Our plants empty 30 and 55 gallon drums of powder and granules into process hoppers with a forklift and two people.
We want a portable drum tilting lifter that one person can load, push and run.

1. Volume is 200 machines a year. Aim for a build cost under €6,000 and dedicated tooling under €25,000 in all.
2. It takes drums 420 to 597 mm across and 700 to 1,000 mm tall, up to 400 kg gross. The contents may have settled in the lower half.
3. It pours into hoppers with rims up to 1,100 mm high. The pouring edge must reach at least 150 mm beyond the rest of the machine, and the final slope must be at least 40 degrees.
4. The pouring point must not depend on the drum's height. Nothing may spill between drum and hopper.
5. One person walks a full drum on from the floor, over a step of no more than 10 mm.
6. Ready to move, it passes doorways 1,050 mm wide and 2,100 mm high, and parks in a bay 2,050 mm long. Fully tipped, it stays under ducts at 3,300 mm.
7. One person pushes it empty. It weighs no more than 450 kg, and its push handle is 850 to 1,100 mm above the floor.
8. There is no mains supply at the hoppers. It must do 25 full dumps between charges.
9. When the operator lets go of the control, the drum stops and stays at any angle. No single failure of a hose, chain, rope or cable may let it fall. Full return takes 8 to 15 seconds, whatever the load.
10. It is used indoors, in dust, on smooth concrete with a fall of up to 2 per cent.

## Design

## What a settled drum does to the machine

I rate the machine at 454 kg (1,000 lb), 13 per cent over the brief. That is 4.45 kN.

A 55 gallon drum stands with its centre about 500 mm ahead of the pivot. If it is evenly filled, its centre of gravity lies 964 mm below the pivot; if the contents have settled in the lower half, about 1,184 mm. As the drum swings up, the settled load reaches √(500² + 1,184²) = 1,285 mm forward. That distance sets the wheelbase, and a settled load at full tilt sets the ram.

## Choices that fix the layout

| Question | Chosen | Alternative | Why it loses |
|---|---|---|---|
| Base | Legs astride the drum, front axle at 1,452 mm | Short base with ballast | With front wheels 200 mm ahead of the pivot and ballast 450 mm behind them, 400 kg evenly filled needs 400 × 886 / 450 = 790 kg of ballast. The limit is 450 kg for the whole machine. |
| Carrier | Half-round chute | Grab that turns the drum alone | Drum heights differ by 300 mm, so the pouring point would move. |
| Drive | Battery and hydraulic ram | Hand pump | Lifting 400 kg by 2.0 m takes 7.8 kJ, or 105 s of pumping at 75 W. |
| Ram | Displacement ram | Double-acting cylinder | It needs a honed bore and a second line. The empty chute comes down by its own weight, but one with a caked charge may not, so this choice doesn't stand. |
| Structure | Laser-cut, bent plate | Pressings or large castings | Their dies would use up the tooling limit at 200 a year. |

The chute loads between the legs and pours over the handle end, where only 248 mm of machine lies behind the pivot.

## Lip height against headroom

The pivot is 1,422 mm up and the chute turns 135 degrees, which leaves a 45 degree slope. The lowest point of the lip is then 1,422 − (437 − 197) × 0.707 = 1,252 mm up and 448 mm behind the pivot. The base plate's corner rises to just under 3,000 mm. Raising the pivot by 100 mm would lengthen the chute as well and cost 171 mm of headroom, so I stop here.

## One ram on a short lever

The ram stands on a ball seat and pushes a pin 241 mm from the pivot. Its length grows from 677 to 1,119 mm, a stroke of 442 mm. The lever is 130 mm with the chute down, 238 mm at 60 degrees and only 68 mm at full tilt.

Full tilt is therefore the worst case. A settled drum acts (1,184 − 500) × 0.707 = 484 mm from the pivot, so it takes 4.45 × 484 / 68 = 32 kN. The chute adds an estimated 5 kN. The 63.5 mm rod has 3,167 mm² of area, so 37 kN needs 117 bar. The smallest drum, 420 × 700 mm, is worse when settled: 400 kg acts (1,229 − 412) × 0.707 = 578 mm from the pivot, which with the chute needs 121 bar. I set the relief valve at 140 bar, which gives 44 kN and leaves room for friction. Pack and ram are rated at 207 bar.

The 44 kN runs in a closed loop through ram, socket, brace, seat post, crossmember, uprights, hinge blocks, pivot shaft and the chute's webs. If the crossmember took it all in bending, it would work at 22 kN × 338 mm / 79 cm³ = 94 MPa. The 25 mm ram pin is in double shear at 45 MPa.

## Stopping, holding and coming down

Both pendant buttons are hold-to-run. A check valve and a closed lowering valve trap the oil. A velocity fuse sits at the ram's port and shuts at 15 l/min, so a burst hose doesn't drop the chute. A pressure-compensated flow control returns 1.4 litres at 7.6 l/min, which is 11 s at any load that drives the oil hard enough.

A limit switch stops the pump at 133 degrees, and a collar on the rod meets the gland at 135. The gland has a wiper with an open mouth, for the dust.

## Getting the drum on and keeping it there

The base plate hangs 6 mm over the floor and is bevelled to a 2 mm lip, so the step is 8 mm.

Two hooked clamps slide on rails beside the chute. Spring-cocked hard plates bite the pipe at any height, where pins in a row of holes would let the drum slide by up to one pitch. At 45 degrees each clamp holds 454 × 9.81 × 0.707 / 2 = 1,575 N, up to 180 mm from its rail. The rail's section modulus is 1,445 mm³, so it works at 196 MPa.

## Standing still on four points

The castors are 440 mm apart, which is narrow for a drum 2.6 m up. Two floor screws at the tails of the legs widen the rear stance to 840 mm. Taking the drum alone, the tipping angle is then atan(409 / 2,613) = 8.9 degrees.

## Pieces, materials and processes

| Pieces | Material | Process and what it asks |
|---|---|---|
| Uprights, crossmember, legs | S235, 6 and 10 mm | Laser and press brake; one inside radius for each thickness |
| End plates, webs, gussets, saddle, rib | S235 | Laser; threads and pin holes finished afterwards |
| Shell | S235, 5 mm | Rolled, then flanged; 34 mm flats as run-out |
| Base plate, standoffs | S355 | Laser; bevel ground, standoffs bent once |
| Pivot shaft, ram pin, rod foot | S355 | Turned |
| Rails | S355 pipe | Sawn and threaded |
| Rod, barrel | S355 tube | Rod ground and chromed; barrel bore left as drawn |
| Gland, collar | Ductile iron | Turned from hollow bar |
| Drum clamps | Cast steel G42CrMo4 | Investment cast, quenched and tempered; even walls, bore drilled |
| Grip plates | C45 | Laser, hardened, hole ground |
| Handle | S235 tube | Bent to one radius, chromed |
| Cover | ABS | Thermoformed; 3 degrees of draft |

The clamps' wax die and the cover's forming tool are the main dedicated tools.

Bought parts include the power pack, 80 Ah battery, charger, pendant, wheels, castors, hose, velocity fuse, seals, bushes and floor screws.

## Order of assembly

1. Weld and paint the frame and the chute.
2. Fit castors, legs, wheels and floor screws, then brackets and handle.
3. Build the ram, with gland before collar and collar before barrel, and stand it in its seat.
4. Lower the chute between the uprights with its hinge blocks on the shaft. Bolt the blocks and pin the ram.
5. Fit the clamps, then the rail caps.
6. Mount the power unit and battery and fill the tank, then fit the cover, switch and pendant. Bleed, top up under the cover and test.

## Check against the brief

| Need | Verdict |
|---|---|
| 1 Cost and tooling | Not costed: before release the build has to be priced against €6,000 and the tools against €25,000. Bent plate and a bought power pack serve it; the ram's honed bore will add to it. |
| 2 Drums | Sizes met: opening 610 mm, rims from 686 to 1,086 mm. Load: 400 kg needs at most 121 of 140 bar before friction; friction and the clamps' grip on the rails are to be tested. |
| 3 Hopper | Met: lip at 1,252 mm, 200 mm beyond the handle, slope 43 to 45 degrees |
| 4 Pouring point, spillage | Fixed lip: met. Spillage: to be tested with powder. |
| 5 Loading | Step met: 8 mm. Walking a full drum on: to be tested. |
| 6 Size | Met: 914 wide, 1,876 high with the chute raised 2 degrees for pushing, 1,832 long, 3,000 tipped. The clamps must be turned in; one left straight out reaches 559 mm from the middle. |
| 7 Mass, handle | Mass to be weighed: specified at 390 kg, which is what the pieces add up to by estimate. Handle met: 984 mm, or 1,025 when lifted in its brackets. Pushing by one person: to be tested. |
| 8 Dumps per charge | To be tested. At 10.8 kJ a dump (8.9 for 454 kg raised 2.0 m, an estimated 1.9 for the chute) and 30 per cent efficiency, half the battery's 960 Wh gives 48, less what a driven return takes. |
| 9 Hold and return | Return and holding: missed with a charge caked in the mouth. Holding: missed too with a clamp left unset. Otherwise return is set to 11 s, to be tested with the empty chute, which drives the oil least; holding and hose burst are to be tested. |
| 10 Floor, dust | Standing on the fall: met, 1.1 degrees against 8.9 to tip. Crossing on to it: missed. Where a level floor starts to fall, the crest stands 0.02 × 726 / 2 = 7 mm above the line between castors and front wheels, and the base plate clears 6. The machine must be pushed with the chute raised 2 degrees, which lifts the plate there by 25 mm. Ridges over 6 mm will catch the base plate if the chute is right down. Dust: to be tested. The buyer has to say whether it can explode: motor, relay and switches aren't specified for that, and nylon wheels don't earth the machine. |

Weak spots, all still open:

- The full 454 kg, settled in the smallest drum, needs 135 bar before friction, so the ram may stall short of full tilt. Either the relief setting must rise, with the loop that carries the 44 kN worked out again, or the rating must drop to 400 kg.
- Both clamps must be set. One alone would put 392 MPa in its rail and bend it. The drum could then slide out, so a switch in each hook must block raising past 2 degrees, but not lowering, until both bear on the rim. Its room in the hook has to be worked out, and so has a lead that follows the clamp 400 mm along its rail and 325 degrees round it, and then the chute through 135. A third switch must sense the 2 degrees, to which the empty chute is raised for pushing.
- A caked charge of roughly 150 kg stuck in the mouth can pull the chute on to its stop, and it then won't come down by itself. The ram must therefore push, pull and hold both ways, even with either hose burst, which brings the honed bore and second line after all. Its pull, which the seat's cross bolt must take, and its return time have to be worked out.
- The foot of the clamp's cheek is highly stressed, at an estimated 200 MPa. A break would drop the drum, and plain cast steel yields at 200 to 300 MPa, so the clamps are of G42CrMo4, quenched and tempered to yield at 600 MPa or more. The first castings are to be proof-loaded to 3,150 N, twice a clamp's share, which puts about 400 MPa in the cheek. That would bend a rail, so they are loaded on a solid 26.9 mm bar of S355, which works at 297 MPa. Fatigue at the cheek's foot and at the rail's welds has yet to be worked out.

The model that follows doesn't have the hook switches or the pulling ram yet. I won't release it until both are in and the other weak spots are closed.

design.py (build123d, millimetres) builds the pieces and their assembly, and ends with product, the parts list, where each made piece names the folder of its shop programs. Its other words: bodies: what moves as one, the first standing still; joins: how the copies of a body hold; joints: a tree, each at 0 in the pose drawn; after: joints that move first; holds_by: the pair that keeps a setting, or hand, or load; stops: copies that meet at the end of a range; loops: pins that close a linkage; followers: pushed along until they touch; rolls: how it runs on the floor; springs: their two ends; cables: drawn only; order: each copy with the way it comes from, and how far; show: about six seconds of the product at work; comes_out: pulls right out; along: threaded on before the wire is fixed; in_place: wound, tied or threaded where it sits; carries: the load of its use; yearly: how many are made in a year; spec: the ratings, loads, sizes and flows of such a product; turn: leaves its place by turning. Part 1 of 2:

FILE: design.py
from math import acos, atan, atan2, cos, degrees, hypot, pi, radians, sin, sqrt, tan

from build123d import *
from build123d.topology import topo_explore_connected_faces


SIDES = (-1, 1)  # near, far
ON_FLOOR = (Align.CENTER, Align.CENTER, Align.MIN)
PLATE, HEAVY = 6, 10  # the two usual plate thicknesses
PLATE_R, HEAVY_R = 8, 12  # their inside bend radii

# Frame: x = 0 lies under the pivot
PIVOT_Z = 1422
CROSS_W, CROSS_HALF, CROSS_TOP, FRAME_Z = 280, 368, 206, 48
END_T = 20  # end plates, and a bulkhead that carries the ram's post
UPRIGHT_W, UPRIGHT_FLANGE, UPRIGHT_Y, UPRIGHT_TOP = 205, 70, 355, 1470
HINGE_BOLT_X, BRACKET_BOLT_X, BRACKET_Z = 64, 70, 351
BLOCK_L, BLOCK_H, BLOCK_T = 170, 70, 25  # hinge blocks
BUSH_BORE, BUSH_D, BUSH_GRIP = 40, 44, 0.06  # ISO 3547 bush in an H7 seat
TIE_LEG, TIE_L, TIE_Z = 60, 700, 1362
SEAT_X, SEAT_Z = 82, 536  # centre of the ram's ball
POST_W, POST_WALL, BRACE_Z = 50, 5, 500
POST_DRAIN, POST_DRAIN_Y = 10, 14  # socket and post drain to the floor, each side of the bulkhead
BRACE_REAR, BRACE_FRONT, BRACE_HORN = 44, 125, 335
SOCKET_D, SOCKET_DEEP, SOCKET_RIM, SOCKET_DRAIN = 64, 26, 18, 16
BALL_D, BALL_PLAY = 44, 0.1  # ball seat
PEG_Y, PEG_Z = -320, 1191
PEG_D, PEG_L, PEG_HEAD, PEG_HEAD_L, EYE_D = 6, 14, 11, 3, 12  # the pendant's eye drops in behind the peg's head
COIL, COIL_R, COIL_TURNS = [(-95, -235, 1150), (-122, -270, 850), (-164, -295, 598)], 7, 64

# Legs and running gear
LEG_H, LEG_W, LEG_TAIL = 152, 89, -228
LEG_BOLTS = [(x, z) for x in (-75, 75) for z in (95, 168)]
LOCK_X, LOCK_Y, LOCK_LIFT, ANCHOR_X = -184, 420, 38, 1280
NUT_SEAT = 18.8  # takes the collar of a DIN 929 M16 weld nut
AXLE_X, WHEEL_D, WHEEL_W = 1452, 200, 50
WHEEL_BOLTS = [(0, 0), (-88, 80), (88, 80), (-114, -14), (114, -14)]  # from the axle
NOSE_LOW, NOSE_HIGH, NOSE_R, NOSE_Z = 132, 98, 285, 65
WHEEL_SLOT = 192
SLEEVE_D, SLEEVE_WALL, SLEEVE_L = 20, 3.5, 62
CASTOR_D, CASTOR_TRAIL, CASTOR_Y = 150, 45, 220  # as far apart as they can swivel
CASTOR_PAD, CASTOR_BOLTS = (150, 125), (105, 80)

# Handle and its brackets
HANDLE_D, HANDLE_WALL, HANDLE_R = 32, 2, 64
HANDLE_X, HANDLE_Y, HANDLE_KNEE, HANDLE_TOP = -127, 365, 757, 968
HANDLE_LEAN, GRIP_LEAN, HANDLE_PIN = 5, 15, 24
BRACKET_W, BRACKET_H, EAR_TIP, EAR_X, EAR_R = 60, 142, -30, -148, 36

# Chute: drawn upright about the pivot, x toward the drum
TILT, TILT_FULL = 50.5, 135
SHELL_R, SHELL_T, SHELL_X, SHELL_ARC, SHELL_FLAT, SHELL_EDGE, SHELL_TOP = 305, 5, 507, 164, 34, 335, 437  # the flats are the rolls' run-out
BASE_R, BASE_FRONT, BASE_T = 322, 815, 12
BASE_CLEAR = 6
BASE_LIP, BASE_BEVEL = 2, 15  # a full drum is walked up this bevel
SADDLE_Z, SADDLE_REAR, SADDLE_HALF, SADDLE_KNEE, SADDLE_TIP = 26, -45, 215, 110, (360, 282)
WEB_Y, WEB_BACK, WEB_KNEE, WEB_HEEL = 40, 152, -585, -65
GUSSET_Y, GUSSET_TOE, GUSSET_HEEL = 199, -170, -42
RIB_Z, RIB_OUTLINE = -673, [(141, 170), (370, 325), (485, 325)]
SHAFT_D, JOURNAL_D, SHAFT_L, JOURNAL_L = 50, 39.92, 694, 48
SPACER_D, SPACER_WALL, SPACER_L = 48.3, 3.7, 24  # 1-1/2 in pipe, cut to suit the welded frame
PIN_AT, SPARE_AT, TAB_SCREW_AT = (119, -210), (84, -206), (111, -161)
PIN_D, PIN_PLAY, PIN_L, PIN_STUB, TAB_R = 25, 0.15, 104, 16, (19, 12)
RAIL_D, RAIL_WALL = 26.9, 4  # 3/4 in (DN20) pipe
CAP_D, CAP_PITCH, RAIL_THREAD, CAP_ON = 26.44, 1.814, 22, 18  # G 3/4 to ISO 228, parallel: the cap seats on the pipe's end
RAIL_X, RAIL_FOOT, RAIL_L = 584, -1156, 916
STANDOFF_W, STANDOFF_Z, STANDOFF_KNEE, STANDOFF_ANGLE, STANDOFF_LEG = 60, (-778, -1156), 482, 55, 34.5
STANDOFF_R = 14  # inside bend radius, for S355

# Drum clamps: z along the rail, the arm toward +x
CLAMP_Z, CLAMP_SWING, CLAMP_TURN = (-550, -565), (38, -118), (-152, 173)
CLAMP_D, CLAMP_H, CLAMP_BORE, CLAMP_ARM, ARM_HOLLOW = 56, 60, 27.7, 24, 7
WINDOW_W, WINDOW_LOW, WINDOW_HIGH, CHEEK_W = 40, -14, 22, 28
WINDOW_SLOPE = 14  # its floor falls away, so that the plates still bite a pipe worn to 25.6
FULCRUM, FULCRUM_R, NOSE_SLOT = (34, -9), 5, 11.5
GRIP_T, GRIP_W, GRIP_HOLE, GRIP_NOSE = 5, 39, 27.6, 40  # two plates a clamp share the load
GRIP_TAIL, LOWER_LUG, UPPER_LUG = 54, 36, 46  # the tails stand out past the lower lug for a finger
SPRING_D, SPRING_WIRE, SPRING_FREE = 36, 2.5, 37  # 90 N: it holds the clamp's height and swing

# Displacement ram, fed through its hollow rod
ROD_D, ROD_BORE = 63.5, 48
LEAD_IN_D, LEAD_IN_L, STUB_D, STUB_PITCH, STUB_L = 59.5, 6, 56, 1.5, 26  # the gland's seals go on over this end of the rod
COLLAR_D, COLLAR_FLAT, COLLAR_HOLE, COLLAR_MOUTH = 66.8, 32, 6, 5  # guide and stop, screwed on after the gland
FOOT_NECK, FOOT_SHOULDER, FOOT_TOP, PORT_Z, OILWAY = 32, 26, 70, 48, 10
PORT_D, PORT_PITCH, PORT_CORE, PORT_DEEP = 16.66, 1.337, 15.25, 14  # G 3/8 ports to ISO 1179
SPOT_D, SPOT_DEEP, PORT_SEAL_T, ELBOW_H = 28, 3.5, 2.03, 19  # a bonded seal lies on the spot face
BARREL_D, BARREL_BORE, BARREL_L = 76.2, 67.2, 515
HEAD_TOP, HEAD_UNDER, SPIGOT_L, BLEED_X = 28, 30, 8, 24
GLAND_D, GLAND_L, GLAND_GUIDE, GLAND_BORE, SPANNER_Z = 86, 75, 43, 63.7, 10
GLAND_THREAD, GLAND_PITCH, LAND_D, LAND_L = 76, 1.5, 73, 12
WIPER, SEAL, ORING = (70, 3, 5), (73, 13, 9), (77.1, 46, 3.4)  # grooves: diameter, start, width
WIPER_MOUTH = 67  # open, so that dirt falls off the wiper's lip

# Power unit
SHEET, WALL_X, UNIT_HALF, UNIT_TOP, UNIT_REAR = 3, -5, 265, 660, -205  # folded base
UNIT_BOLTS = [(x, s * 250) for x in (-30, -105) for s in SIDES]  # tapped in the crossmember
COVER_T, COVER_HALF, COVER_TOP, COVER_FOOT, COVER_DEEP, COVER_DRAFT, COVER_RIM = 3, 228, 630, 222, 202, 3, 255
COVER_PADS = [(290, 100, 380), (428, 110, 380), (522, 36, 380)]  # height of the middle, height, width
COVER_SCREWS = [(s * 245, z) for s in SIDES for z in (300, 560)]
VENTS = [(x, z) for x in (-40, -62, -84) for z in (514, 536, 558, 580, 602)]  # high up, for warm air and the battery's gas
CORD_AT, KEY_AT = (-135, 537), (-150, -165)
BATTERY, BATTERY_Y, STRAP_Z, STRAP_W = (173, 260, 205), -75, 340, 25
PACK_X, PACK_Y, PACK_Z, PACK_BOLTS = -90, 137, 388, 82
HOSE_X, HOSE_R = 18, 105  # the pressure hose's loop, between the base's wall and the post
RELAY_STUD, MOTOR_STUD = (-108, 138), (-70, 55)  # plus and minus, y and z from the pack's port
STUD_X, STUD_Y, STUD_BOSS, STUD_H = -55, 100, 8, 28  # the battery's M10 terminals
FUSE_Y, FUSE_Z, FUSE_H, FUSE_SCREWS, FUSE_TERMINALS = -60, 470, 40, 80, (-25, 0, 25)  # terminals: to the controls, to the motor, from the battery
CHARGER_Y, CHARGER_Z, CHARGER_SCREWS, LEAD_AT = -110, 550, 130, (40, 590)
SWITCH_Y, SWITCH_SCREWS, STRIKER_X, STRIKER_TOP = 110, (25, 20), 71, 78

# Sizes that follow from those above
LEG_OUT, AXLE_Z = CROSS_HALF + HEAVY, WHEEL_D / 2
LEG_TOP, WHEEL_PLATE_Y = FRAME_Z + LEG_H, CROSS_HALF + HEAVY + SLEEVE_L
UPRIGHT_IN, TOE_Y = UPRIGHT_Y - PLATE, UPRIGHT_Y - UPRIGHT_FLANGE
CROSS_IN, UNIT_FLOOR, WALL_IN = CROSS_TOP - PLATE, CROSS_TOP + SHEET, WALL_X - SHEET
CASTOR_H = CROSS_IN - HEAVY
SHELL_OUT, SHELL_FOOT, RAIL_Y = SHELL_R + SHELL_T, BASE_CLEAR + BASE_T - PIVOT_Z, SHELL_EDGE + PLATE / 2
EAR_Z = (BRACKET_Z - BRACKET_H / 2 - PLATE, BRACKET_Z + BRACKET_H / 2)
GRIP_COCK = acos(RAIL_D / hypot(GRIP_HOLE, GRIP_T)) - atan(GRIP_T / GRIP_HOLE)  # both edges of its hole meet the rail
GRIP_Z = FULCRUM[1] + (FULCRUM_R + GRIP_T / 2) / cos(GRIP_COCK) - FULCRUM[0] * tan(GRIP_COCK)
GRIP_STEP = GRIP_T / cos(GRIP_COCK)
SPRING_L = WINDOW_HIGH - GRIP_Z - 1.5 * GRIP_STEP - (SPRING_D / 2 - SPRING_WIRE) * tan(GRIP_COCK)


def shell_back(y):
    """x of the shell's outside, y from its middle."""
    return SHELL_X - sqrt(SHELL_OUT**2 - y**2)


def handle_x(z):
    return HANDLE_X - (z - CROSS_TOP) * tan(radians(HANDLE_LEAN))


def ram_at(tilt):
    """Length from ball to pin, and lean, with the chute tipped so far."""
    pin = Vector(*PIN_AT).rotate(Axis.Z, tilt) + Vector(-SEAT_X, PIVOT_Z - SEAT_Z)
    return pin.length, degrees(atan2(pin.X, pin.Y))


RAM_SHUT, RAM_OPEN, (RAM_L, RAM_LEAN) = ram_at(0)[0], ram_at(TILT_FULL)[0], ram_at(TILT)
COLLAR_L = BARREL_L - SPIGOT_L - (RAM_OPEN - RAM_SHUT)  # the collar meets the gland at full tilt
ROD_L = RAM_SHUT - HEAD_UNDER - SPIGOT_L - COLLAR_L - FOOT_TOP  # up to its shoulder; the collar meets the head with the chute down
BARREL_NOSE = GLAND_L - GLAND_GUIDE
RELIEF = (GLAND_THREAD + 0.4, GLAND_GUIDE + LAND_L, 4)
HANDLE_BENDS = [(HANDLE_X, CROSS_TOP), (handle_x(HANDLE_KNEE), HANDLE_KNEE),
                (handle_x(HANDLE_KNEE) - (HANDLE_TOP - HANDLE_KNEE) * tan(radians(GRIP_LEAN)), HANDLE_TOP)]
HANDLE_CORNERS = [(x, s * HANDLE_Y, z) for s in SIDES for x, z in HANDLE_BENDS[::-s]]


def turned(*profile):
    """A round piece from its half section: (radius, z)."""
    with BuildPart() as piece:
        with BuildSketch(Plane.XZ):
            Polygon(*profile, align=None)
        revolve(axis=Axis.Z)
    return piece.part


def tube(d, bore, length):
    with BuildPart() as piece:
        with BuildSketch():
            Circle(d / 2)
            Circle(bore / 2, mode=Mode.SUBTRACT)
        extrude(amount=length)
    return piece.part


def channel(width, flange):
    """Section of a channel bent from plate: its back on y = 0, its flanges toward +y."""
    with BuildSketch() as section:
        with Locations((0, flange)):
            RectangleRounded(width, 2 * flange, PLATE_R + PLATE)
            RectangleRounded(width - 2 * PLATE, 2 * (flange - PLATE), PLATE_R, mode=Mode.SUBTRACT)
        split(bisect_by=Plane.XZ.offset(-flange))
    return section.sketch


# ---------------------------------------------------------------- frame

POST_DRAINS = [(SEAT_X, s * POST_DRAIN_Y) for s in SIDES]


def make_crossmember():
    with BuildPart() as cross:
        with BuildSketch(Plane.ZX.rotated((0, 90, 0))):
            add(channel(CROSS_W, CROSS_TOP - FRAME_Z))
        extrude(amount=CROSS_HALF, both=True)
        with Locations(*UNIT_BOLTS):
            Hole(8 / 2)  # M8
        with Locations(*POST_DRAINS):
            Hole(POST_DRAIN / 2)
    return cross.part


def inside_crossmember():
    with BuildSketch() as outline:
        with Locations((0, FRAME_Z)):
            Rectangle(CROSS_W - 2 * PLATE - 1, CROSS_IN - FRAME_Z, align=(Align.CENTER, Align.MIN))
        fillet(outline.vertices().group_by(Axis.Y)[-1], PLATE_R)
    return outline.sketch


def make_end_plate():
    with BuildPart() as plate:
        extrude(inside_crossmember(), amount=END_T)
        with Locations(*LEG_BOLTS):
            Hole(20 / 2)  # M20
    return plate.part


def make_bulkhead():
    with BuildPart() as plate:
        extrude(inside_crossmember(), amount=HEAVY)
    return plate.part


def make_castor_pad():
    with BuildPart() as pad:
        with BuildSketch():
            RectangleRounded(*CASTOR_PAD, HEAVY)
            with Locations(*[(UNIT_BOLTS[0][0], s * (UNIT_BOLTS[0][1] + CASTOR_Y)) for s in SIDES]):
                Circle(12 / 2, mode=Mode.SUBTRACT)  # room for the tip of a power unit bolt
        extrude(amount=HEAVY)
        with GridLocations(*CASTOR_BOLTS, 2, 2):
            Hole(10 / 2)  # M10
    return pad.part


UPRIGHT_HOLES = [(s * x, z - CROSS_TOP, d) for s in SIDES for x, z, d in ((HINGE_BOLT_X, PIVOT_Z, 21), (BRACKET_BOLT_X, BRACKET_Z, 9))]


def make_upright():
    with BuildPart() as upright:
        with BuildSketch():
            add(channel(UPRIGHT_W, UPRIGHT_FLANGE))
        extrude(amount=UPRIGHT_TOP - CROSS_TOP)
        for x, z, d in UPRIGHT_HOLES:
            with Locations(Plane.XZ * Pos(x, z)):
                Hole(d / 2, PLATE)
    return upright.part


SWITCH_HOLES = [(SWITCH_SCREWS[0], SWITCH_Y + s * SWITCH_SCREWS[1] / 2) for s in SIDES]


def make_top_tie():
    with BuildPart() as tie:
        with BuildSketch():
            Rectangle(TIE_LEG, PLATE, align=Align.MIN)
            Rectangle(PLATE, TIE_LEG, align=Align.MIN)
        extrude(amount=TIE_L / 2, both=True)
        with Locations(Plane.XZ), Locations(*SWITCH_HOLES):
            Hole(5 / 2, PLATE)  # M5
    return tie.part


def make_seat_post():
    with BuildPart() as post:
        with BuildSketch():
            RectangleRounded(POST_W, POST_W, 2 * POST_WALL)
            RectangleRounded(POST_W - 2 * POST_WALL, POST_W - 2 * POST_WALL, POST_WALL, mode=Mode.SUBTRACT)
        extrude(amount=BRACE_Z - CROSS_TOP)
    return post.part


def make_brace():
    face = UPRIGHT_W / 2
    with BuildPart() as brace:
        with BuildSketch():
            Polygon((BRACE_REAR, 0), (BRACE_FRONT, 0), (BRACE_FRONT, TOE_Y), (face + PLATE, BRACE_HORN), (face, BRACE_HORN),
                    (face, TOE_Y), (BRACE_REAR, TOE_Y), align=None)
            mirror(about=Plane.XZ)
            with Locations((SEAT_X, 0)):
                Circle(HEAVY / 2, mode=Mode.SUBTRACT)  # vents the post
        extrude(amount=HEAVY)
    return brace.part


def make_socket():
    seat = BALL_D / 2 + BALL_PLAY
    with BuildPart() as socket:  # its origin is the centre of the ball
        with BuildSketch(Plane.XZ):
            Polygon((SOCKET_DRAIN / 2, -SOCKET_DEEP), (SOCKET_D / 2, -SOCKET_DEEP), (SOCKET_D / 2, SOCKET_RIM - 1), (SOCKET_D / 2 - 1, SOCKET_RIM),
                    (seat + 1, SOCKET_RIM), (seat, SOCKET_RIM - 1), (seat, BALL_PLAY), (SOCKET_DRAIN / 2, BALL_PLAY), align=None)
            with Locations((0, BALL_PLAY)):
                Circle(seat, mode=Mode.SUBTRACT)
        revolve(axis=Axis.Z)
        with Locations(Plane.XZ):
            Hole(10.2 / 2)
    return socket.part


def make_pendant_peg():
    return turned((0, 0), (PEG_D / 2, 0), (PEG_D / 2, PEG_L), (PEG_HEAD / 2, PEG_L), (PEG_HEAD / 2, PEG_L + PEG_HEAD_L), (0, PEG_L + PEG_HEAD_L))


def make_hinge_block():
    with BuildPart() as block:
        Box(BLOCK_L, BLOCK_H, BLOCK_T, align=ON_FLOOR)
        Hole(BUSH_D / 2)
        with GridLocations(2 * HINGE_BOLT_X, 0, 2, 1):
            Hole(21 / 2)
    return block.part


def make_pivot_spacer():
    return tube(SPACER_D, SPACER_D - 2 * SPACER_WALL, SPACER_L)


# ---------------------------------------------------------------- legs

def nose_outline():
    """The wheel plate's outline, which the leg's nose repeats; x from the axle, y from the floor."""
    with BuildSketch() as outline:
        with BuildLine():
            Polyline((NOSE_HIGH, LEG_TOP), (0, LEG_TOP), (0, NOSE_Z), (NOSE_LOW, NOSE_Z))
            RadiusArc((NOSE_HIGH, LEG_TOP), (NOSE_LOW, NOSE_Z), NOSE_R)
        make_face()
        fillet(outline.vertices().group_by(Axis.Y)[-1].sort_by(Axis.X)[-1], 10)
        mirror(about=Plane.YZ)
    return outline.sketch


BEND_TOP, BEND_OUT = FRAME_Z + HEAVY + HEAVY_R, HEAVY + HEAVY_R  # where a leg's bend ends
LEG_WEB_HOLES = [(x, z, 22) for x, z in LEG_BOLTS] + [(AXLE_X + x, AXLE_Z + z, 13) for x, z in WHEEL_BOLTS]
LEG_FLANGE_HOLES = [(LOCK_X, LOCK_Y - CROSS_HALF, NUT_SEAT), (ANCHOR_X, LOCK_Y - CROSS_HALF, 18)]


def leg_web():
    """The upright part of a leg, above its bend."""
    with BuildSketch() as web:
        with Locations((-CROSS_W / 2, BEND_TOP)):
            Rectangle(AXLE_X + CROSS_W / 2, LEG_TOP - BEND_TOP, align=Align.MIN)
        fillet(web.vertices().group_by(Axis.Y)[-1].sort_by(Axis.X)[0], 10)
        with Locations((AXLE_X, 0)):
            add(nose_outline())
        split(bisect_by=Plane.ZX.offset(BEND_TOP))
    return web.sketch


def leg_flange():
    """The level part of a leg, outside its bend, with the tail and the wheel's slot."""
    with BuildSketch() as flange:
        nose, heel, relief = AXLE_X + NOSE_LOW, -CROSS_W / 2, BEND_OUT + HEAVY / 2
        Polygon((heel, BEND_OUT), (nose, BEND_OUT), (nose, LEG_W), (LEG_TAIL, LEG_W), (LEG_TAIL, relief), (heel, relief), align=None)
        fillet(flange.vertices().group_by(Axis.X)[0], 10)
        with Locations((AXLE_X, 0)):
            Rectangle(WHEEL_SLOT, 2 * (HEAVY + SLEEVE_L), mode=Mode.SUBTRACT)
    return flange.sketch


LEG_BENDS = [(-CROSS_W / 2, AXLE_X - WHEEL_SLOT / 2), (AXLE_X + WHEEL_SLOT / 2, AXLE_X + NOSE_LOW)]  # the slot runs through the bend


def make_far_leg():
    with BuildPart() as leg:  # y = 0 is its inner face
        with BuildSketch(Plane.XZ):
            add(leg_web())
        extrude(amount=-HEAVY)
        with BuildSketch(Plane.XY.offset(FRAME_Z)):
            add(leg_flange())
        extrude(amount=HEAVY)
        for start, end in LEG_BENDS:
            with BuildSketch(Plane.YZ.offset(start)):
                with Locations((BEND_OUT, BEND_TOP)):
                    Circle(BEND_OUT)
                    Circle(HEAVY_R, mode=Mode.SUBTRACT)
                    Rectangle(BEND_OUT, BEND_OUT, align=Align.MAX, mode=Mode.INTERSECT)
            extrude(amount=end - start)
        for x, z, d in LEG_WEB_HOLES:
            with Locations(Plane.XZ * Pos(x, z)):
                Hole(d / 2, HEAVY)
        for x, y, d in LEG_FLANGE_HOLES:
            with Locations((x, y, FRAME_Z)):
                Hole(d / 2)
    return leg.part


def make_near_leg():
    return mirror(make_far_leg(), about=Plane.XZ)


def make_wheel_plate():
    with BuildPart() as plate:
        with BuildSketch():
            add(nose_outline())
            with Locations((0, AXLE_Z)), Locations(*WHEEL_BOLTS):
                Circle(13 / 2, mode=Mode.SUBTRACT)
        extrude(amount=PLATE)
    return plate.part


def make_sleeve():
    return tube(SLEEVE_D, SLEEVE_D - 2 * SLEEVE_WALL, SLEEVE_L)

# ---------------------------------------------------------------- handle

def make_handle():
    with BuildPart() as handle:
        with BuildLine() as path:
            FilletPolyline(*HANDLE_CORNERS, radius=HANDLE_R)
        for run in path.edges():
            with BuildSketch(Plane(run @ 0, z_dir=run % 0)):
                Circle(HANDLE_D / 2)
                Circle(HANDLE_D / 2 - HANDLE_WALL, mode=Mode.SUBTRACT)
            if run.geom_type == GeomType.LINE:
                extrude(amount=run.length)
            else:
                revolve(axis=Axis(run.arc_center, (run % 0).cross(run % 0.5)), revolution_arc=degrees(run.length / HANDLE_R))
        with Locations(Location((HANDLE_X, 0, CROSS_TOP), (0, -HANDLE_LEAN, 0)) * Location((0, 0, HANDLE_PIN), (90, 0, 0))):
            Hole(6 / 2)
    return handle.part


def make_bracket_web():
    with BuildPart() as web:
        Box(BRACKET_W, BRACKET_H, PLATE, align=ON_FLOOR)
        Hole(9 / 2)
    return web.part

def ear(z):
    out, rear = HANDLE_Y - UPRIGHT_Y, -UPRIGHT_W / 2
    with BuildPart() as plate:  # y = 0 is the upright's face; the ear hooks round its corner and so can't turn
        with BuildSketch():
            Polygon((EAR_TIP, 0), (EAR_TIP, 2 * PLATE), (rear, out + EAR_R), (EAR_X, out + EAR_R), (EAR_X, out - EAR_R),
                    (rear, out - EAR_R), (rear, 0), align=None)
            with Locations((EAR_X, out)):
                Circle(EAR_R)
            with Locations((handle_x(z + PLATE / 2), out)):
                Circle(HANDLE_D / 2 + 0.6, mode=Mode.SUBTRACT)
        extrude(amount=PLATE)
    return plate.part


def make_lower_ear():
    return ear(EAR_Z[0])


def make_upper_ear():
    return ear(EAR_Z[1])


# ---------------------------------------------------------------- chute

def make_shell():
    with BuildPart() as shell:
        with BuildSketch(Plane.XY.offset(SHELL_FOOT)):
            with BuildLine():
                trough = CenterArc((SHELL_X, 0), SHELL_R, 180, -SHELL_ARC / 2)
                flat = Line(trough @ 1, trough @ 1 + (trough % 1) * SHELL_FLAT)
                bend = JernArc(flat @ 1, flat % 1, 2 * SHELL_T, SHELL_ARC / 2)
                Line(bend @ 1, ((bend @ 1).X, SHELL_EDGE))
                outside = CenterArc((SHELL_X, 0), SHELL_OUT, 180, -SHELL_ARC / 2)
                flat_out = Line(outside @ 1, outside @ 1 + (outside % 1) * SHELL_FLAT)
                bend_out = JernArc(flat_out @ 1, flat_out % 1, SHELL_T, SHELL_ARC / 2)
                Polyline(bend_out @ 1, ((bend_out @ 1).X, SHELL_EDGE), ((bend @ 1).X, SHELL_EDGE))
                Line(trough @ 0, outside @ 0)
            make_face()
            mirror(about=Plane.XZ)
        extrude(amount=SHELL_TOP - SHELL_FOOT, dir=(0, 0, 1))
    return shell.part


def make_base_plate():
    with BuildPart() as plate:
        with BuildSketch():
            with Locations((SHELL_X, 0)):
                Circle(BASE_R)
            with Locations((WEB_BACK, 0)):  # a tongue under the webs
                Rectangle(SHELL_R, 2 * (WEB_Y + HEAVY + PLATE), align=(Align.MIN, Align.CENTER))
            split(bisect_by=Plane.YZ.offset(BASE_FRONT), keep=Keep.BOTTOM)
        extrude(amount=BASE_T)
        split(bisect_by=Plane(Location((BASE_FRONT, 0, BASE_LIP), (0, BASE_BEVEL, 0))), keep=Keep.BOTTOM)
    return plate.part


def round_shell(half_outline):
    """A plate's outline, mirrored and cut to fit round the shell."""
    with BuildSketch() as outline:
        Polygon((half_outline[0][0], 0), (half_outline[-1][0], 0), *reversed(half_outline), align=None)
        with Locations(Location((SHELL_X, 0), 90 - SHELL_ARC / 2)):
            Rectangle(SHELL_FLAT, SHELL_OUT, align=Align.MIN, mode=Mode.SUBTRACT)
        mirror(about=Plane.XZ)
        with Locations((SHELL_X, 0)):
            Circle(SHELL_OUT, mode=Mode.SUBTRACT)
    return outline.sketch


def make_saddle():
    with BuildPart() as saddle:
        with BuildSketch():
            add(round_shell([(SADDLE_REAR, SADDLE_HALF), (SADDLE_KNEE, SADDLE_HALF), SADDLE_TIP]))
        extrude(amount=HEAVY)
        with Locations((STRIKER_X, SWITCH_Y)):
            Hole(8 / 2)  # M8
    return saddle.part


def make_rib():
    with BuildPart() as rib:
        with BuildSketch():
            add(round_shell(RIB_OUTLINE))
            with Locations(*[(WEB_BACK, s * (WEB_Y + HEAVY / 2)) for s in SIDES]):
                Rectangle(SHELL_R, HEAVY + 0.4, align=(Align.MIN, Align.CENTER), mode=Mode.SUBTRACT)
        extrude(amount=PLATE)
    return rib.part


def on_shaft(*corners):
    """A plate under the saddle, notched for the pivot shaft."""
    with BuildSketch() as outline:
        Polygon(*corners, align=None)
        with Locations((0, SADDLE_Z)):
            SlotCenterToCenter(2 * SADDLE_Z, SHAFT_D + 0.2, rotation=90, mode=Mode.SUBTRACT)
    return outline.sketch


def make_web():
    seam = shell_back(WEB_Y)
    with BuildPart() as web:
        with BuildSketch():
            add(on_shaft((SADDLE_REAR, SADDLE_Z), (SADDLE_REAR, WEB_HEEL), (WEB_BACK, WEB_KNEE), (WEB_BACK, SHELL_FOOT), (seam, SHELL_FOOT), (seam, SADDLE_Z)))
        extrude(amount=HEAVY)
        with Locations(PIN_AT, SPARE_AT):
            Hole(PIN_D / 2)
        with Locations(TAB_SCREW_AT):
            Hole(8 / 2)  # M8
    return web.part


def make_gusset():
    seam = shell_back(GUSSET_Y)
    with BuildPart() as gusset:
        with BuildSketch():
            add(on_shaft((SADDLE_REAR, SADDLE_Z), (SADDLE_REAR, GUSSET_HEEL), (seam, GUSSET_TOE), (seam, SADDLE_Z)))
        extrude(amount=PLATE)
    return gusset.part


def make_pivot_shaft():
    end, r = SHAFT_L / 2, JOURNAL_D / 2
    half = [(r - 1.5, end), (r, end - 1.5), (r, end - JOURNAL_L), (SHAFT_D / 2 - 1, end - JOURNAL_L), (SHAFT_D / 2, end - JOURNAL_L - 1)]
    return turned((0, -end), *[(x, -z) for x, z in half], *reversed(half), (0, end))


def make_standoff():
    with BuildPart() as standoff:  # y = 0 is its inner face
        with BuildSketch():
            with BuildLine() as section:
                start, knee = Vector(RAIL_X - RAIL_D / 2, 0), Vector(STANDOFF_KNEE, 0)
                FilletPolyline(start, knee, knee + Vector(-STANDOFF_LEG, 0).rotate(Axis.Z, STANDOFF_ANGLE), radius=STANDOFF_R)
                offset(amount=PLATE, side=Side.RIGHT)
            make_face()
        extrude(amount=STANDOFF_W / 2, both=True)
    return standoff.part


def make_rail():
    r, bore, crest, plain = RAIL_D / 2, RAIL_D / 2 - RAIL_WALL, CAP_D / 2, RAIL_L - RAIL_THREAD - 2
    return turned((bore, 1), (bore + 1, 0), (r - 1, 0), (r, 1), (r, plain - 1), (crest, plain), (crest, RAIL_L - 1.5), (crest - 1.5, RAIL_L), (bore, RAIL_L))


def window_floor():
    return Plane(Location((0, 0, WINDOW_LOW), (0, -WINDOW_SLOPE, 0)))


def clamp_window():
    """The room for plates and spring, which leaves two cheeks."""
    with BuildPart() as window:
        with BuildSketch(Plane.XY.offset(WINDOW_HIGH)):
            Rectangle(CLAMP_D + 2, CLAMP_D + 2)
            with GridLocations(0, WINDOW_W + CHEEK_W, 1, 2):
                Rectangle(CHEEK_W, CHEEK_W, mode=Mode.SUBTRACT)
        extrude(amount=-CLAMP_H)
        split(bisect_by=window_floor())
    return window.part


def clamp_casting():
    foot, lug, keeper = -CLAMP_H / 2, CLAMP_H / 2 - WINDOW_HIGH, FULCRUM[1] + FULCRUM_R + NOSE_SLOT
    root = [((z - WINDOW_LOW) / tan(radians(WINDOW_SLOPE)), z) for z in (-9, -6)]  # on the window's floor
    with BuildPart() as clamp:
        Cylinder(CLAMP_D / 2, CLAMP_H)
        add(clamp_window(), mode=Mode.SUBTRACT)
        with BuildSketch(Plane.XZ) as arm:  # the arm and its hook
            with BuildLine():
                Polyline((186, -53), (152, foot), (root[0][0], foot), *root, (164, -6), (212, -38))
                ThreePointArc((212, -38), (221, -58), (206, -75))
                Polyline((206, -75), (180, -78), (179, -70))
                ThreePointArc((179, -70), (190, -63), (186, -53))
            make_face()
            with Locations(FULCRUM):  # the grip plates' noses bear here
                Circle(FULCRUM_R)
            Polygon((21, WINDOW_HIGH), (30, keeper), (38, keeper), (30, -foot), (21, -foot), align=None)  # and this keeps them there
            fillet(arm.vertices().filter_by_position(Axis.Y, keeper, keeper), 2)
        extrude(amount=CLAMP_ARM / 2, both=True)
        with BuildSketch(Plane.XZ):  # finger lugs above and below the plates' tails
            for s, reach in zip(SIDES, (LOWER_LUG, UPPER_LUG)):
                SlotCenterPoint((-CLAMP_D / 2, s * (CLAMP_H - lug) / 2), (lug / 2 - reach, s * (CLAMP_H - lug) / 2), lug)
        extrude(amount=CLAMP_ARM / 2, both=True)
        fillet(clamp.edges().filter_by(lambda e: len(topo_explore_connected_faces(e)) == 2 and e.is_interior), 1)
        for s in SIDES:  # a hollow in each side of the arm, which runs on into the hook
            with BuildSketch(Plane.XZ.offset(s * CLAMP_ARM / 2)):
                with BuildLine(mode=Mode.PRIVATE) as hollow:
                    FilletPolyline((48, -18), (158, -18), (190, -39.5), radius=20)
                SlotArc(hollow.wire(), 12)
            extrude(amount=-ARM_HOLLOW * s, taper=15, mode=Mode.SUBTRACT)
        fillet(clamp.edges().filter_by(lambda e: abs(abs(e.center().Y) - CLAMP_ARM / 2 + ARM_HOLLOW) < 0.01 and e.center().X > CLAMP_D / 2), 2)
    return clamp.part


def make_drum_clamp():
    with BuildPart() as clamp:
        add(clamp_casting())
        Hole(CLAMP_BORE / 2)
    return clamp.part


def make_grip_plate():
    with BuildPart() as plate:
        with BuildSketch() as outline:
            Polygon((-GRIP_TAIL, 0), (GRIP_NOSE, 0), (GRIP_NOSE, 9), (12, GRIP_W / 2), (-12, GRIP_W / 2), (-GRIP_TAIL, 11), align=None)
            mirror(about=Plane.XZ)
            fillet(outline.vertices().group_by(Axis.X)[0] + outline.vertices().group_by(Axis.X)[-1], 4)
            Circle(GRIP_HOLE / 2, mode=Mode.SUBTRACT)
        extrude(amount=GRIP_T)
    return plate.part


def make_clamp_spring():
    return tube(SPRING_D, SPRING_D - 2 * SPRING_WIRE, SPRING_L)


# ---------------------------------------------------------------- ram

def make_rod_foot():
    r, spigot, core = ROD_D / 2, ROD_BORE / 2 - 0.2, PORT_CORE / 2
    with BuildPart() as foot:  # its origin is the centre of the ball
        with BuildSketch(Plane.XZ):
            Polygon((0, 0), (FOOT_NECK / 2, 0), (FOOT_NECK / 2, FOOT_SHOULDER), (r - 1, FOOT_SHOULDER), (r, FOOT_SHOULDER + 1), (r, FOOT_TOP - 3),
                    (r - 3, FOOT_TOP), (spigot, FOOT_TOP), (spigot, FOOT_TOP + SPIGOT_L), (0, FOOT_TOP + SPIGOT_L), align=None)
            Circle(BALL_D / 2)
            split(bisect_by=Plane.YZ)
            split(bisect_by=Plane.ZX.offset(1 - BALL_D / 2))
        revolve(axis=Axis.Z)
        with Locations((0, 0, PORT_Z - OILWAY / 2)):
            add(turned((0, -1.8), (OILWAY / 2, 0), (OILWAY / 2, FOOT_TOP), (0, FOOT_TOP)), mode=Mode.SUBTRACT)
        with Locations(Location((-r, 0, PORT_Z), (0, -90, 0))):
            Hole(SPOT_D / 2, SPOT_DEEP)
            Hole(PORT_D / 2, SPOT_DEEP + PORT_DEEP)
            add(turned((0, 0), (core, 0), (core, -r), (0, -r - 0.6 * core)), mode=Mode.SUBTRACT)
        with Locations(Plane.XZ):
            Hole(11 / 2)
    return foot.part


def make_rod():
    r, bore, stub, top = ROD_D / 2, ROD_BORE / 2, STUB_D / 2, ROD_L + STUB_L
    return turned((bore, 0), (r - 3, 0), (r, 3), (r, ROD_L - LEAD_IN_L), (LEAD_IN_D / 2, ROD_L), (stub, ROD_L), (stub, top - 1), (stub - 1, top), (bore, top))


def make_collar():
    r, bore = COLLAR_D / 2, STUB_D / 2
    with BuildPart() as collar:
        add(turned((bore + 0.2, 0), (r, 0), (r, COLLAR_L - 1), (r - 1, COLLAR_L), (bore, COLLAR_L), (bore, COLLAR_MOUTH), (bore + 0.2, COLLAR_MOUTH)))
        split(bisect_by=Plane.YZ.offset(COLLAR_FLAT), keep=Keep.BOTTOM)  # the flat lets oil past
        with Locations(Location((COLLAR_FLAT, 0, (STUB_L + COLLAR_L) / 2), (0, 90, 0))):
            Hole(COLLAR_HOLE / 2, COLLAR_FLAT)  # for oil, and for a pin spanner
    return collar.part


def make_barrel():
    r, bore = BARREL_D / 2, BARREL_BORE / 2
    return turned((bore, 0), (LAND_D / 2 - 0.6, 0), (LAND_D / 2, 2), (LAND_D / 2, LAND_L + 4), (GLAND_THREAD / 2, LAND_L + 5.5),
                  (GLAND_THREAD / 2, BARREL_NOSE + 4), (r, BARREL_NOSE + 5), (r, BARREL_L), (bore, BARREL_L))


def make_ram_head():
    r, spigot = BARREL_D / 2, BARREL_BORE / 2 - 0.2
    with BuildPart() as head:  # its origin is on the pin
        add(turned((0, -HEAD_UNDER - SPIGOT_L), (spigot, -HEAD_UNDER - SPIGOT_L), (spigot, -HEAD_UNDER), (r - 3, -HEAD_UNDER), (r, 3 - HEAD_UNDER),
                   (r, HEAD_TOP - 2), (r - 2, HEAD_TOP), (0, HEAD_TOP)))
        with Locations(Plane.XZ):
            Hole(PIN_D / 2)
        with Locations((-BLEED_X, 0, HEAD_TOP)):  # bleed hole, M8
            Hole(8 / 2, 14)
            Hole(6.8 / 2)
    return head.part


def make_gland():
    r, bore, land = GLAND_D / 2, GLAND_BORE / 2, LAND_D / 2 + 0.05
    with BuildPart() as gland:
        with BuildSketch(Plane.XZ):
            Polygon((bore, 0), (r - 1.5, 0), (r, 1.5), (r, GLAND_L - 1), (r - 1, GLAND_L), (GLAND_THREAD / 2, GLAND_L),
                    (GLAND_THREAD / 2, GLAND_GUIDE + LAND_L), (land, GLAND_GUIDE + LAND_L), (land, GLAND_GUIDE), (bore, GLAND_GUIDE), align=None)
            for d, start, width in ((WIPER_MOUTH, 0, WIPER[1]), WIPER, SEAL, ORING, RELIEF):
                with Locations((0, start)):
                    Rectangle(d / 2, width, align=Align.MIN, mode=Mode.SUBTRACT)
        revolve(axis=Axis.Z)
        with PolarLocations(r, 2), Locations(Location((0, 0, SPANNER_Z), (0, 90, 0))):
            Hole(6 / 2, 3)  # for a pin spanner
    return gland.part


def make_ram_pin():
    r = (PIN_D - PIN_PLAY) / 2
    return turned((0, -PIN_L), (r - 2, -PIN_L), (r, 2 - PIN_L), (r, 0), (PIN_STUB / 2, 0), (PIN_STUB / 2, PLATE), (0, PLATE))


def make_pin_tab():
    screw = Vector(*TAB_SCREW_AT) - Vector(*PIN_AT)
    flank = degrees(acos((TAB_R[0] - TAB_R[1]) / screw.length))
    left, right = [screw.normalized().rotate(Axis.Z, s * flank) for s in SIDES]
    with BuildPart() as tab:
        with BuildSketch():
            Circle(TAB_R[0])
            Polygon(left * TAB_R[0], screw + left * TAB_R[1], screw + right * TAB_R[1], right * TAB_R[0], align=None)
            Circle(PIN_STUB / 2 + 0.15, mode=Mode.SUBTRACT)
            with Locations(screw):
                Circle(TAB_R[1])
                Circle(9 / 2, mode=Mode.SUBTRACT)
        extrude(amount=PLATE)
    return tab.part


# ---------------------------------------------------------------- power unit

WALL_HOLES = [(PACK_Y, PACK_Z, 30), *[(PACK_Y + s * PACK_BOLTS / 2, PACK_Z, 11) for s in SIDES], (*LEAD_AT, 16.5),
              (CHARGER_Y, CHARGER_Z, 40), *[(CHARGER_Y + s * CHARGER_SCREWS / 2, CHARGER_Z, 5.5) for s in SIDES], *[(y, z, 7) for y, z in COVER_SCREWS],
              *[(FUSE_Y + s * FUSE_SCREWS / 2, FUSE_Z, 5.5) for s in SIDES]]
STRAP_SLOTS = [(BATTERY_Y + s * (BATTERY[1] / 2 + 1), STRAP_Z) for s in SIDES]


def make_power_base():
    with BuildPart() as base:
        with BuildSketch(Plane.XZ) as section:
            Polygon((UNIT_REAR, CROSS_TOP), (WALL_X, CROSS_TOP), (WALL_X, UNIT_TOP), (WALL_IN, UNIT_TOP), (WALL_IN, UNIT_FLOOR), (UNIT_REAR, UNIT_FLOOR), align=None)
            fillet(section.vertices().sort_by_distance((WALL_X, CROSS_TOP))[0], 2 * SHEET)
            fillet(section.vertices().sort_by_distance((WALL_IN, UNIT_FLOOR))[0], SHEET)
        extrude(amount=UNIT_HALF, both=True)
        with BuildSketch(Plane.YZ.offset(WALL_X)):
            for y, z, d in WALL_HOLES:
                with Locations((y, z)):
                    Circle(d / 2)
            with Locations(*STRAP_SLOTS):
                SlotCenterToCenter(STRAP_W, 6, rotation=90)
        extrude(amount=-SHEET, mode=Mode.SUBTRACT)
        with Locations(*[(x, y, UNIT_FLOOR) for x, y in UNIT_BOLTS]):
            Hole(9 / 2, SHEET)
    return base.part


def cover_form(skin):
    """The cover's tool, grown by a skin: it stands on x = 0 and runs on below the cover's open foot."""
    low, rear, wider = COVER_FOOT - 50, -COVER_DEEP - skin, skin * tan(radians(30))
    with BuildPart() as form:
        with BuildSketch(Plane.YZ):
            with Locations((0, (low + COVER_TOP) / 2)):
                Rectangle(2 * (COVER_HALF + skin), COVER_TOP - low + 2 * skin)
        extrude(amount=rear, taper=COVER_DRAFT)
        shoulder = Plane((-COVER_DEEP, 0, 555), z_dir=(-2, 0, 1))
        split(bisect_by=shoulder.offset(skin), keep=Keep.BOTTOM)
        fillet(form.edges().filter_by(lambda e: e.center().X < -1), 12 + skin)
        for z, height, width in COVER_PADS:  # raised panels stiffen the back
            with BuildSketch(Plane.YZ.offset(rear)):
                with Locations((0, z)):
                    RectangleRounded(width + 2 * wider, height + 2 * wider, 16 + wider)
            extrude(amount=-10, taper=30)
        fillet(form.edges().group_by(Axis.X)[0], 4 + skin)
    return form.part


COVER_SIDE = [Location((0, s * (COVER_HALF + COVER_T), 0), (0, 0, s * COVER_DRAFT)) for s in SIDES]
COVER_VENTS = [side * Location((x - WALL_IN, 0, z), (-90 * s, 0, 0)) for s, side in zip(SIDES, COVER_SIDE) for x, z in VENTS]
COVER_CORD = COVER_SIDE[0] * Location((CORD_AT[0] - WALL_IN, 0, CORD_AT[1]), (90, 0, 0))
COVER_KEY = Location((0, 0, COVER_TOP + COVER_T), (0, -COVER_DRAFT, 0)) * Pos(KEY_AT[0] - WALL_IN, KEY_AT[1])


def make_cover():
    with BuildPart() as cover:
        add(cover_form(COVER_T))
        with Locations((0, 0, COVER_FOOT)):  # flange
            Box(COVER_T, 2 * COVER_RIM, COVER_TOP + COVER_RIM - COVER_HALF - COVER_FOOT, align=(Align.MAX, Align.CENTER, Align.MIN))
        add(cover_form(0), mode=Mode.SUBTRACT)
        split(bisect_by=Plane.XY.offset(COVER_FOOT))
        with Locations(*COVER_VENTS):
            Hole(12 / 2, 2 * COVER_T)
        for place, d in ((COVER_CORD, 16.5), (COVER_KEY, 20.5)):
            with Locations(place):
                Hole(d / 2, 2 * COVER_T)
        with Locations(Plane.YZ), Locations(*COVER_SCREWS):
            Hole(7 / 2, 2 * COVER_T)
    return cover.part


# ---------------------------------------------------------------- bought parts

HEX = {6: (10, 4, 5.2, 7), 8: (13, 5.3, 6.8, 9.2), 10: (16, 6.4, 8.4, 11.4), 12: (18, 7.5, 10.8, 14.4), 16: (24, 10, 13, 0), 20: (30, 12.5, 18, 24)}  # flats, head, nut, lock nut


def hexagon(flats, height):
    corner, bevel = flats / sqrt(3), flats / 16
    with BuildPart() as piece:
        with BuildSketch():
            RegularPolygon(flats / 2, 6, major_radius=False)
        extrude(amount=height)
        add(turned((0, 0), (flats / 2, 0), (corner + 0.1, bevel), (corner + 0.1, height - bevel), (flats / 2, height), (0, height)), mode=Mode.INTERSECT)
    return piece.part


def make_bolt(d, length):
    with BuildPart() as bolt:
        add(hexagon(*HEX[d][:2]))
        Cylinder(d / 2, length, align=(Align.CENTER, Align.CENTER, Align.MAX))
    return bolt.part


def make_nut(d, locking=True):
    flats, _, height, ring = HEX[d]
    with BuildPart() as nut:
        add(hexagon(flats, height))
        if locking:
            add(turned((0, height), (0.46 * flats, height), (0.4 * flats, ring), (0, ring)))
        Hole(d / 2)
    return nut.part

def make_weld_nut():
    with BuildPart() as nut:
        add(make_nut(16, False))
        with Locations((0, 0, -1.2)):
            add(tube(NUT_SEAT - 0.1, 16, 1.2))  # its collar
    return nut.part


def make_socket_screw(d, length, head, height):
    with BuildPart() as screw:
        add(turned((0, -length), (d / 2, -length), (d / 2, 0), (head / 2, 0), (head / 2, height - 1), (head / 2 - 1, height), (0, height)))
        with BuildSketch(Plane.XY.offset(height)):
            RegularPolygon(2, 6, major_radius=False)
        extrude(amount=-height / 2, mode=Mode.SUBTRACT)
    return screw.part


def make_wheel():
    with BuildPart() as wheel:
        Cylinder(WHEEL_D / 2, WHEEL_W)
        fillet(wheel.edges().filter_by(GeomType.CIRCLE), 5)
        Cylinder(WHEEL_D / 2 - 14, WHEEL_W, mode=Mode.SUBTRACT)
        Cylinder(WHEEL_D / 2 - 13, 10)  # web
        with PolarLocations(WHEEL_D / 4, 12):
            Box(WHEEL_D / 2 - 20, 5, WHEEL_W - 8)
        Cylinder(22, 60)  # hub
        Hole(SLEEVE_D / 2 + 0.15)
    return wheel.part

CASTOR_AXLE = Location((-CASTOR_TRAIL, 0, CASTOR_D / 2 - CASTOR_H), (90, 0, 0))


def make_castor_plate():
    with BuildPart() as plate:
        with BuildSketch():
            RectangleRounded(135, 110, 10)
            with GridLocations(*CASTOR_BOLTS, 2, 2):
                Circle(11 / 2, mode=Mode.SUBTRACT)
        extrude(amount=-5)
        add(turned((0, -5), (38, -5), (38, -14), (8, -14), (8, -28.2), (13, -28.2), (13, -32), (0, -32)))  # race and king pin
    return plate.part


def make_castor_fork():
    with BuildPart() as fork:
        with BuildSketch(Plane.XZ):
            Polygon((40, -22), (-40, -22), (-CASTOR_TRAIL - 18, CASTOR_D / 2 - CASTOR_H - 15), (16 - CASTOR_TRAIL, CASTOR_D / 2 - CASTOR_H - 15), align=None)
        extrude(amount=35, both=True)
        with Locations((0, 0, -28)):
            Box(CASTOR_D, 60, CASTOR_H, align=(Align.CENTER, Align.CENTER, Align.MAX), mode=Mode.SUBTRACT)
        add(turned((0, -22), (40, -22), (40, -14.1), (0, -14.1)))
        Hole(8.1, 30)
        with Locations(CASTOR_AXLE):
            Cylinder(6, 82)
    return fork.part


def make_castor_wheel():
    with BuildPart() as wheel:
        with Locations(CASTOR_AXLE):
            Cylinder(CASTOR_D / 2, WHEEL_W)
            fillet(wheel.edges().filter_by(GeomType.CIRCLE), 5)
            Cylinder(18, 59.5)
            Hole(6.1)
    return wheel.part


def make_floor_lock():
    with BuildPart() as lock:  # z = 0 is the screw's tip
        with BuildSketch(Plane.XY.offset(140)) as lobes:
            SlotOverall(64, 18)
            SlotOverall(64, 18, rotation=90)
            fillet(lobes.vertices().sort_by_distance((0, 0))[:4], 10)
        extrude(amount=18)
        fillet(lock.edges().filter_by(Plane.XY), 4)
        add(turned((0, 0), (6.5, 0), (8, 1.5), (8, 110), (10, 110), (12, 141), (0, 141)))
    return lock.part


def make_rail_cap():
    with BuildPart() as cap:  # z = 0 is the rail's end
        with BuildSketch(Plane.XY.offset(-CAP_ON)):
            RegularPolygon(17, 8, major_radius=False)
        extrude(amount=24)
        chamfer(cap.edges().group_by(Axis.Z)[-1], 2)
        Cylinder(CAP_D / 2, CAP_ON, align=(Align.CENTER, Align.CENTER, Align.MAX), mode=Mode.SUBTRACT)
    return cap.part


def make_u_cup(groove):
    """A lip seal for its groove; the lips stand 0.3 into rod and gland."""
    inner, outer, height = ROD_D / 2, groove[0] / 2, groove[2] - 0.5
    return turned((inner + 0.1, 0), (outer - 0.1, 0), (outer + 0.3, height - 1), (outer - 1, height), ((inner + outer) / 2, height / 2), (inner + 1, height), (inner - 0.3, height - 1))


def make_elbow():
    """The stud points down from z = 0, where its hexagon bears on the seal; the hose leaves toward +x."""
    # the swivel elbow of the hose goes on after the stud is tight; both are drawn as one
    with BuildPart() as elbow:
        Cylinder(PORT_D / 2, 12, align=(Align.CENTER, Align.CENTER, Align.MAX))
        Cylinder(12, 2, align=ON_FLOOR)
        add(hexagon(24, ELBOW_H - 11))
        with Locations((0, 0, ELBOW_H)):
            Box(22, 22, 22)
            Cylinder(3, ELBOW_H + 12, align=(Align.CENTER, Align.CENTER, Align.MAX), mode=Mode.SUBTRACT)
        with Locations(Location((11, 0, ELBOW_H), (0, 90, 0))):
            add(hexagon(19, 14))
            Cylinder(9, 44, align=ON_FLOOR)
        with Locations(Location((55, 0, ELBOW_H), (0, 90, 0))):
            Hole(3, 58)
    return elbow.part


def make_power_pack():
    x = PACK_X - WALL_IN
    with BuildPart() as pack:  # its origin is its pressure port, on the base's wall
        with Locations((x, 0, -97)):  # tank
            Box(156, 130, 140)
        fillet(pack.edges(), 12)
        with Locations((x - 66, 46, -27)):  # filler and breather
            Cylinder(10, 16)
        Box(137, 105, 56, align=(Align.MAX, Align.CENTER, Align.CENTER))  # pump and manifold
        with Locations(Location((-137, 0, 0), (0, -90, 0))):  # lowering valve and coil
            Cylinder(18, 45, align=ON_FLOOR)
        with Locations((x, 0, 28)):  # motor
            add(turned((0, 0), (56, 0), (56, 145), (46, 160), (0, 160)))
        with Locations((x, -72, 123)):  # start relay and terminal block
            Box(60, 44, 60)
        with Locations(*[Location((x, y + 15, z), (90, 0, 0)) for y, z in (RELAY_STUD, MOTOR_STUD)]):
            Cylinder(4, 15, align=ON_FLOOR)
        with Locations(Plane.YZ):
            Hole(PORT_D / 2, PORT_DEEP)
            with GridLocations(PACK_BOLTS, 0, 2, 1):
                Hole(10 / 2, 22)
    return pack.part


def make_battery():
    with BuildPart() as battery:
        Box(*BATTERY, align=ON_FLOOR)
        fillet(battery.edges().filter_by(Axis.Z), 6)
        chamfer(battery.edges().group_by(Axis.Z)[0], 4)
        with Locations((STUD_X, 0, BATTERY[2])), GridLocations(0, 2 * STUD_Y, 1, 2):
            Cylinder(10, STUD_BOSS, align=ON_FLOOR)
            Cylinder(10 / 2, STUD_H, align=ON_FLOOR)
    return battery.part


def make_fuse_block():
    with BuildPart() as block:  # on the base's wall, its terminals to the rear
        Box(25, FUSE_SCREWS + 20, 36, align=(Align.MAX, Align.CENTER, Align.CENTER))
        for y, d in zip(FUSE_TERMINALS, (4, 8, 8)):
            with Locations(Location((0, y, 0), (0, -90, 0))):
                Cylinder(d / 2, FUSE_H, align=ON_FLOOR)
        with Locations(Plane.YZ), GridLocations(FUSE_SCREWS, 0, 2, 1):
            Hole(5 / 2, 12)
    return block.part


def make_strap():
    with BuildPart() as strap:  # round the battery, through the wall's slots
        with BuildSketch() as loop:
            with Locations((SHEET / 2, 0)):
                RectangleRounded(BATTERY[0] + SHEET + 3, BATTERY[1] + 3, 3)
                RectangleRounded(BATTERY[0] + SHEET, BATTERY[1], 1.5, mode=Mode.SUBTRACT)
        extrude(amount=STRAP_W / 2, both=True)
    return strap.part


def make_charger():
    with BuildPart() as charger:
        Box(60, 150, 90, align=(Align.MAX, Align.CENTER, Align.CENTER))
        with Locations(Plane.YZ):
            Hole(17, 20)  # its mains inlet
            with GridLocations(CHARGER_SCREWS, 0, 2, 1):
                Hole(5 / 2, 12)
    return charger.part


def make_key_switch():
    with BuildPart() as switch:
        Box(40, 40, 20, align=ON_FLOOR)
        fillet(switch.edges().filter_by(Axis.Z), 5)
        add(turned((0, -30), (8, -30), (8, -12), (10, -12), (10, 26), (0, 26)))
    return switch.part


def make_key():
    with BuildPart() as key:
        with BuildSketch(Plane.XZ):
            with Locations((0, 39)):
                Circle(12)
                Circle(3, mode=Mode.SUBTRACT)
            with Locations((0, 29)):
                Rectangle(10, 6)
        extrude(amount=2, both=True)
    return key.part


def make_cable_gland():
    with BuildPart() as gland:
        add(hexagon(19, 3.5))
        add(turned((0, -8), (8, -8), (8, 0), (7.6, 0), (7.6, 5.5), (10.6, 5.5), (10.6, 19), (7.6, 25), (0, 25)))
        Hole(4)
    return gland.part


def make_panel_nut(d, flats, height):
    with BuildPart() as nut:
        add(hexagon(flats, height))
        Hole(d / 2)
    return nut.part


def make_pendant():
    with BuildPart() as pendant:  # its origin is the eye that it hangs by
        with BuildSketch(Plane.XZ):
            Polygon((0, -120), (0, -30), (-14, -12), (-48, -12), (-52, -20), (-52, -50), (-49, -54), (-49, -120), align=None)
        extrude(amount=28, both=True)
        fillet(pendant.edges(), 4)
        with BuildSketch(Plane.XZ.offset(28)):  # a rib and a band on its back
            SlotCenterPoint((-20, -84), (-20, -112), 6)
            SlotCenterPoint((-26, -54), (-44, -54), 6)
        extrude(amount=1.5)
        with Locations((-33, 0, -13)):
            add(hexagon(24, 20))  # cord grip
        with BuildSketch(Plane.YZ.offset(-7)):
            with Locations((0, -15)):
                SlotOverall(52, 22, rotation=90)
            Circle(EYE_D / 2, mode=Mode.SUBTRACT)
        extrude(amount=-4)
    return pendant.part


def make_limit_switch():
    with BuildPart() as switch:  # on the tie's upper face, its plunger along +x
        with Locations((30, -8, SWITCH_Y)):
            Box(50, 16, 36)
        with Locations(Plane.XZ), Locations(*SWITCH_HOLES):
            Hole(5.3 / 2)
        with Locations(Location((55, -8, SWITCH_Y), (0, 90, 0))):
            Hole(4.05, 14)
    return switch.part


def make_plunger():
    return turned((0, 0), (4, 0), (4, 26), (2, 28), (0, 28))


def make_striker():
    return turned((0, -62), (4, -62), (4, -2), (14, -2), (14, 0), (0, 0))


# ---------------------------------------------------------------- places

def facing(x, y, z, way):
    """A place whose z axis points along y, one way or the other."""
    return Location((x, y, z), (-90 * way, 0, 0))


def plate_at(y, thickness, side):
    """A plate drawn in side view, its inner face y from the middle."""
    return Location((0, side * y + (thickness if side > 0 else 0), 0), (90, 0, 0))
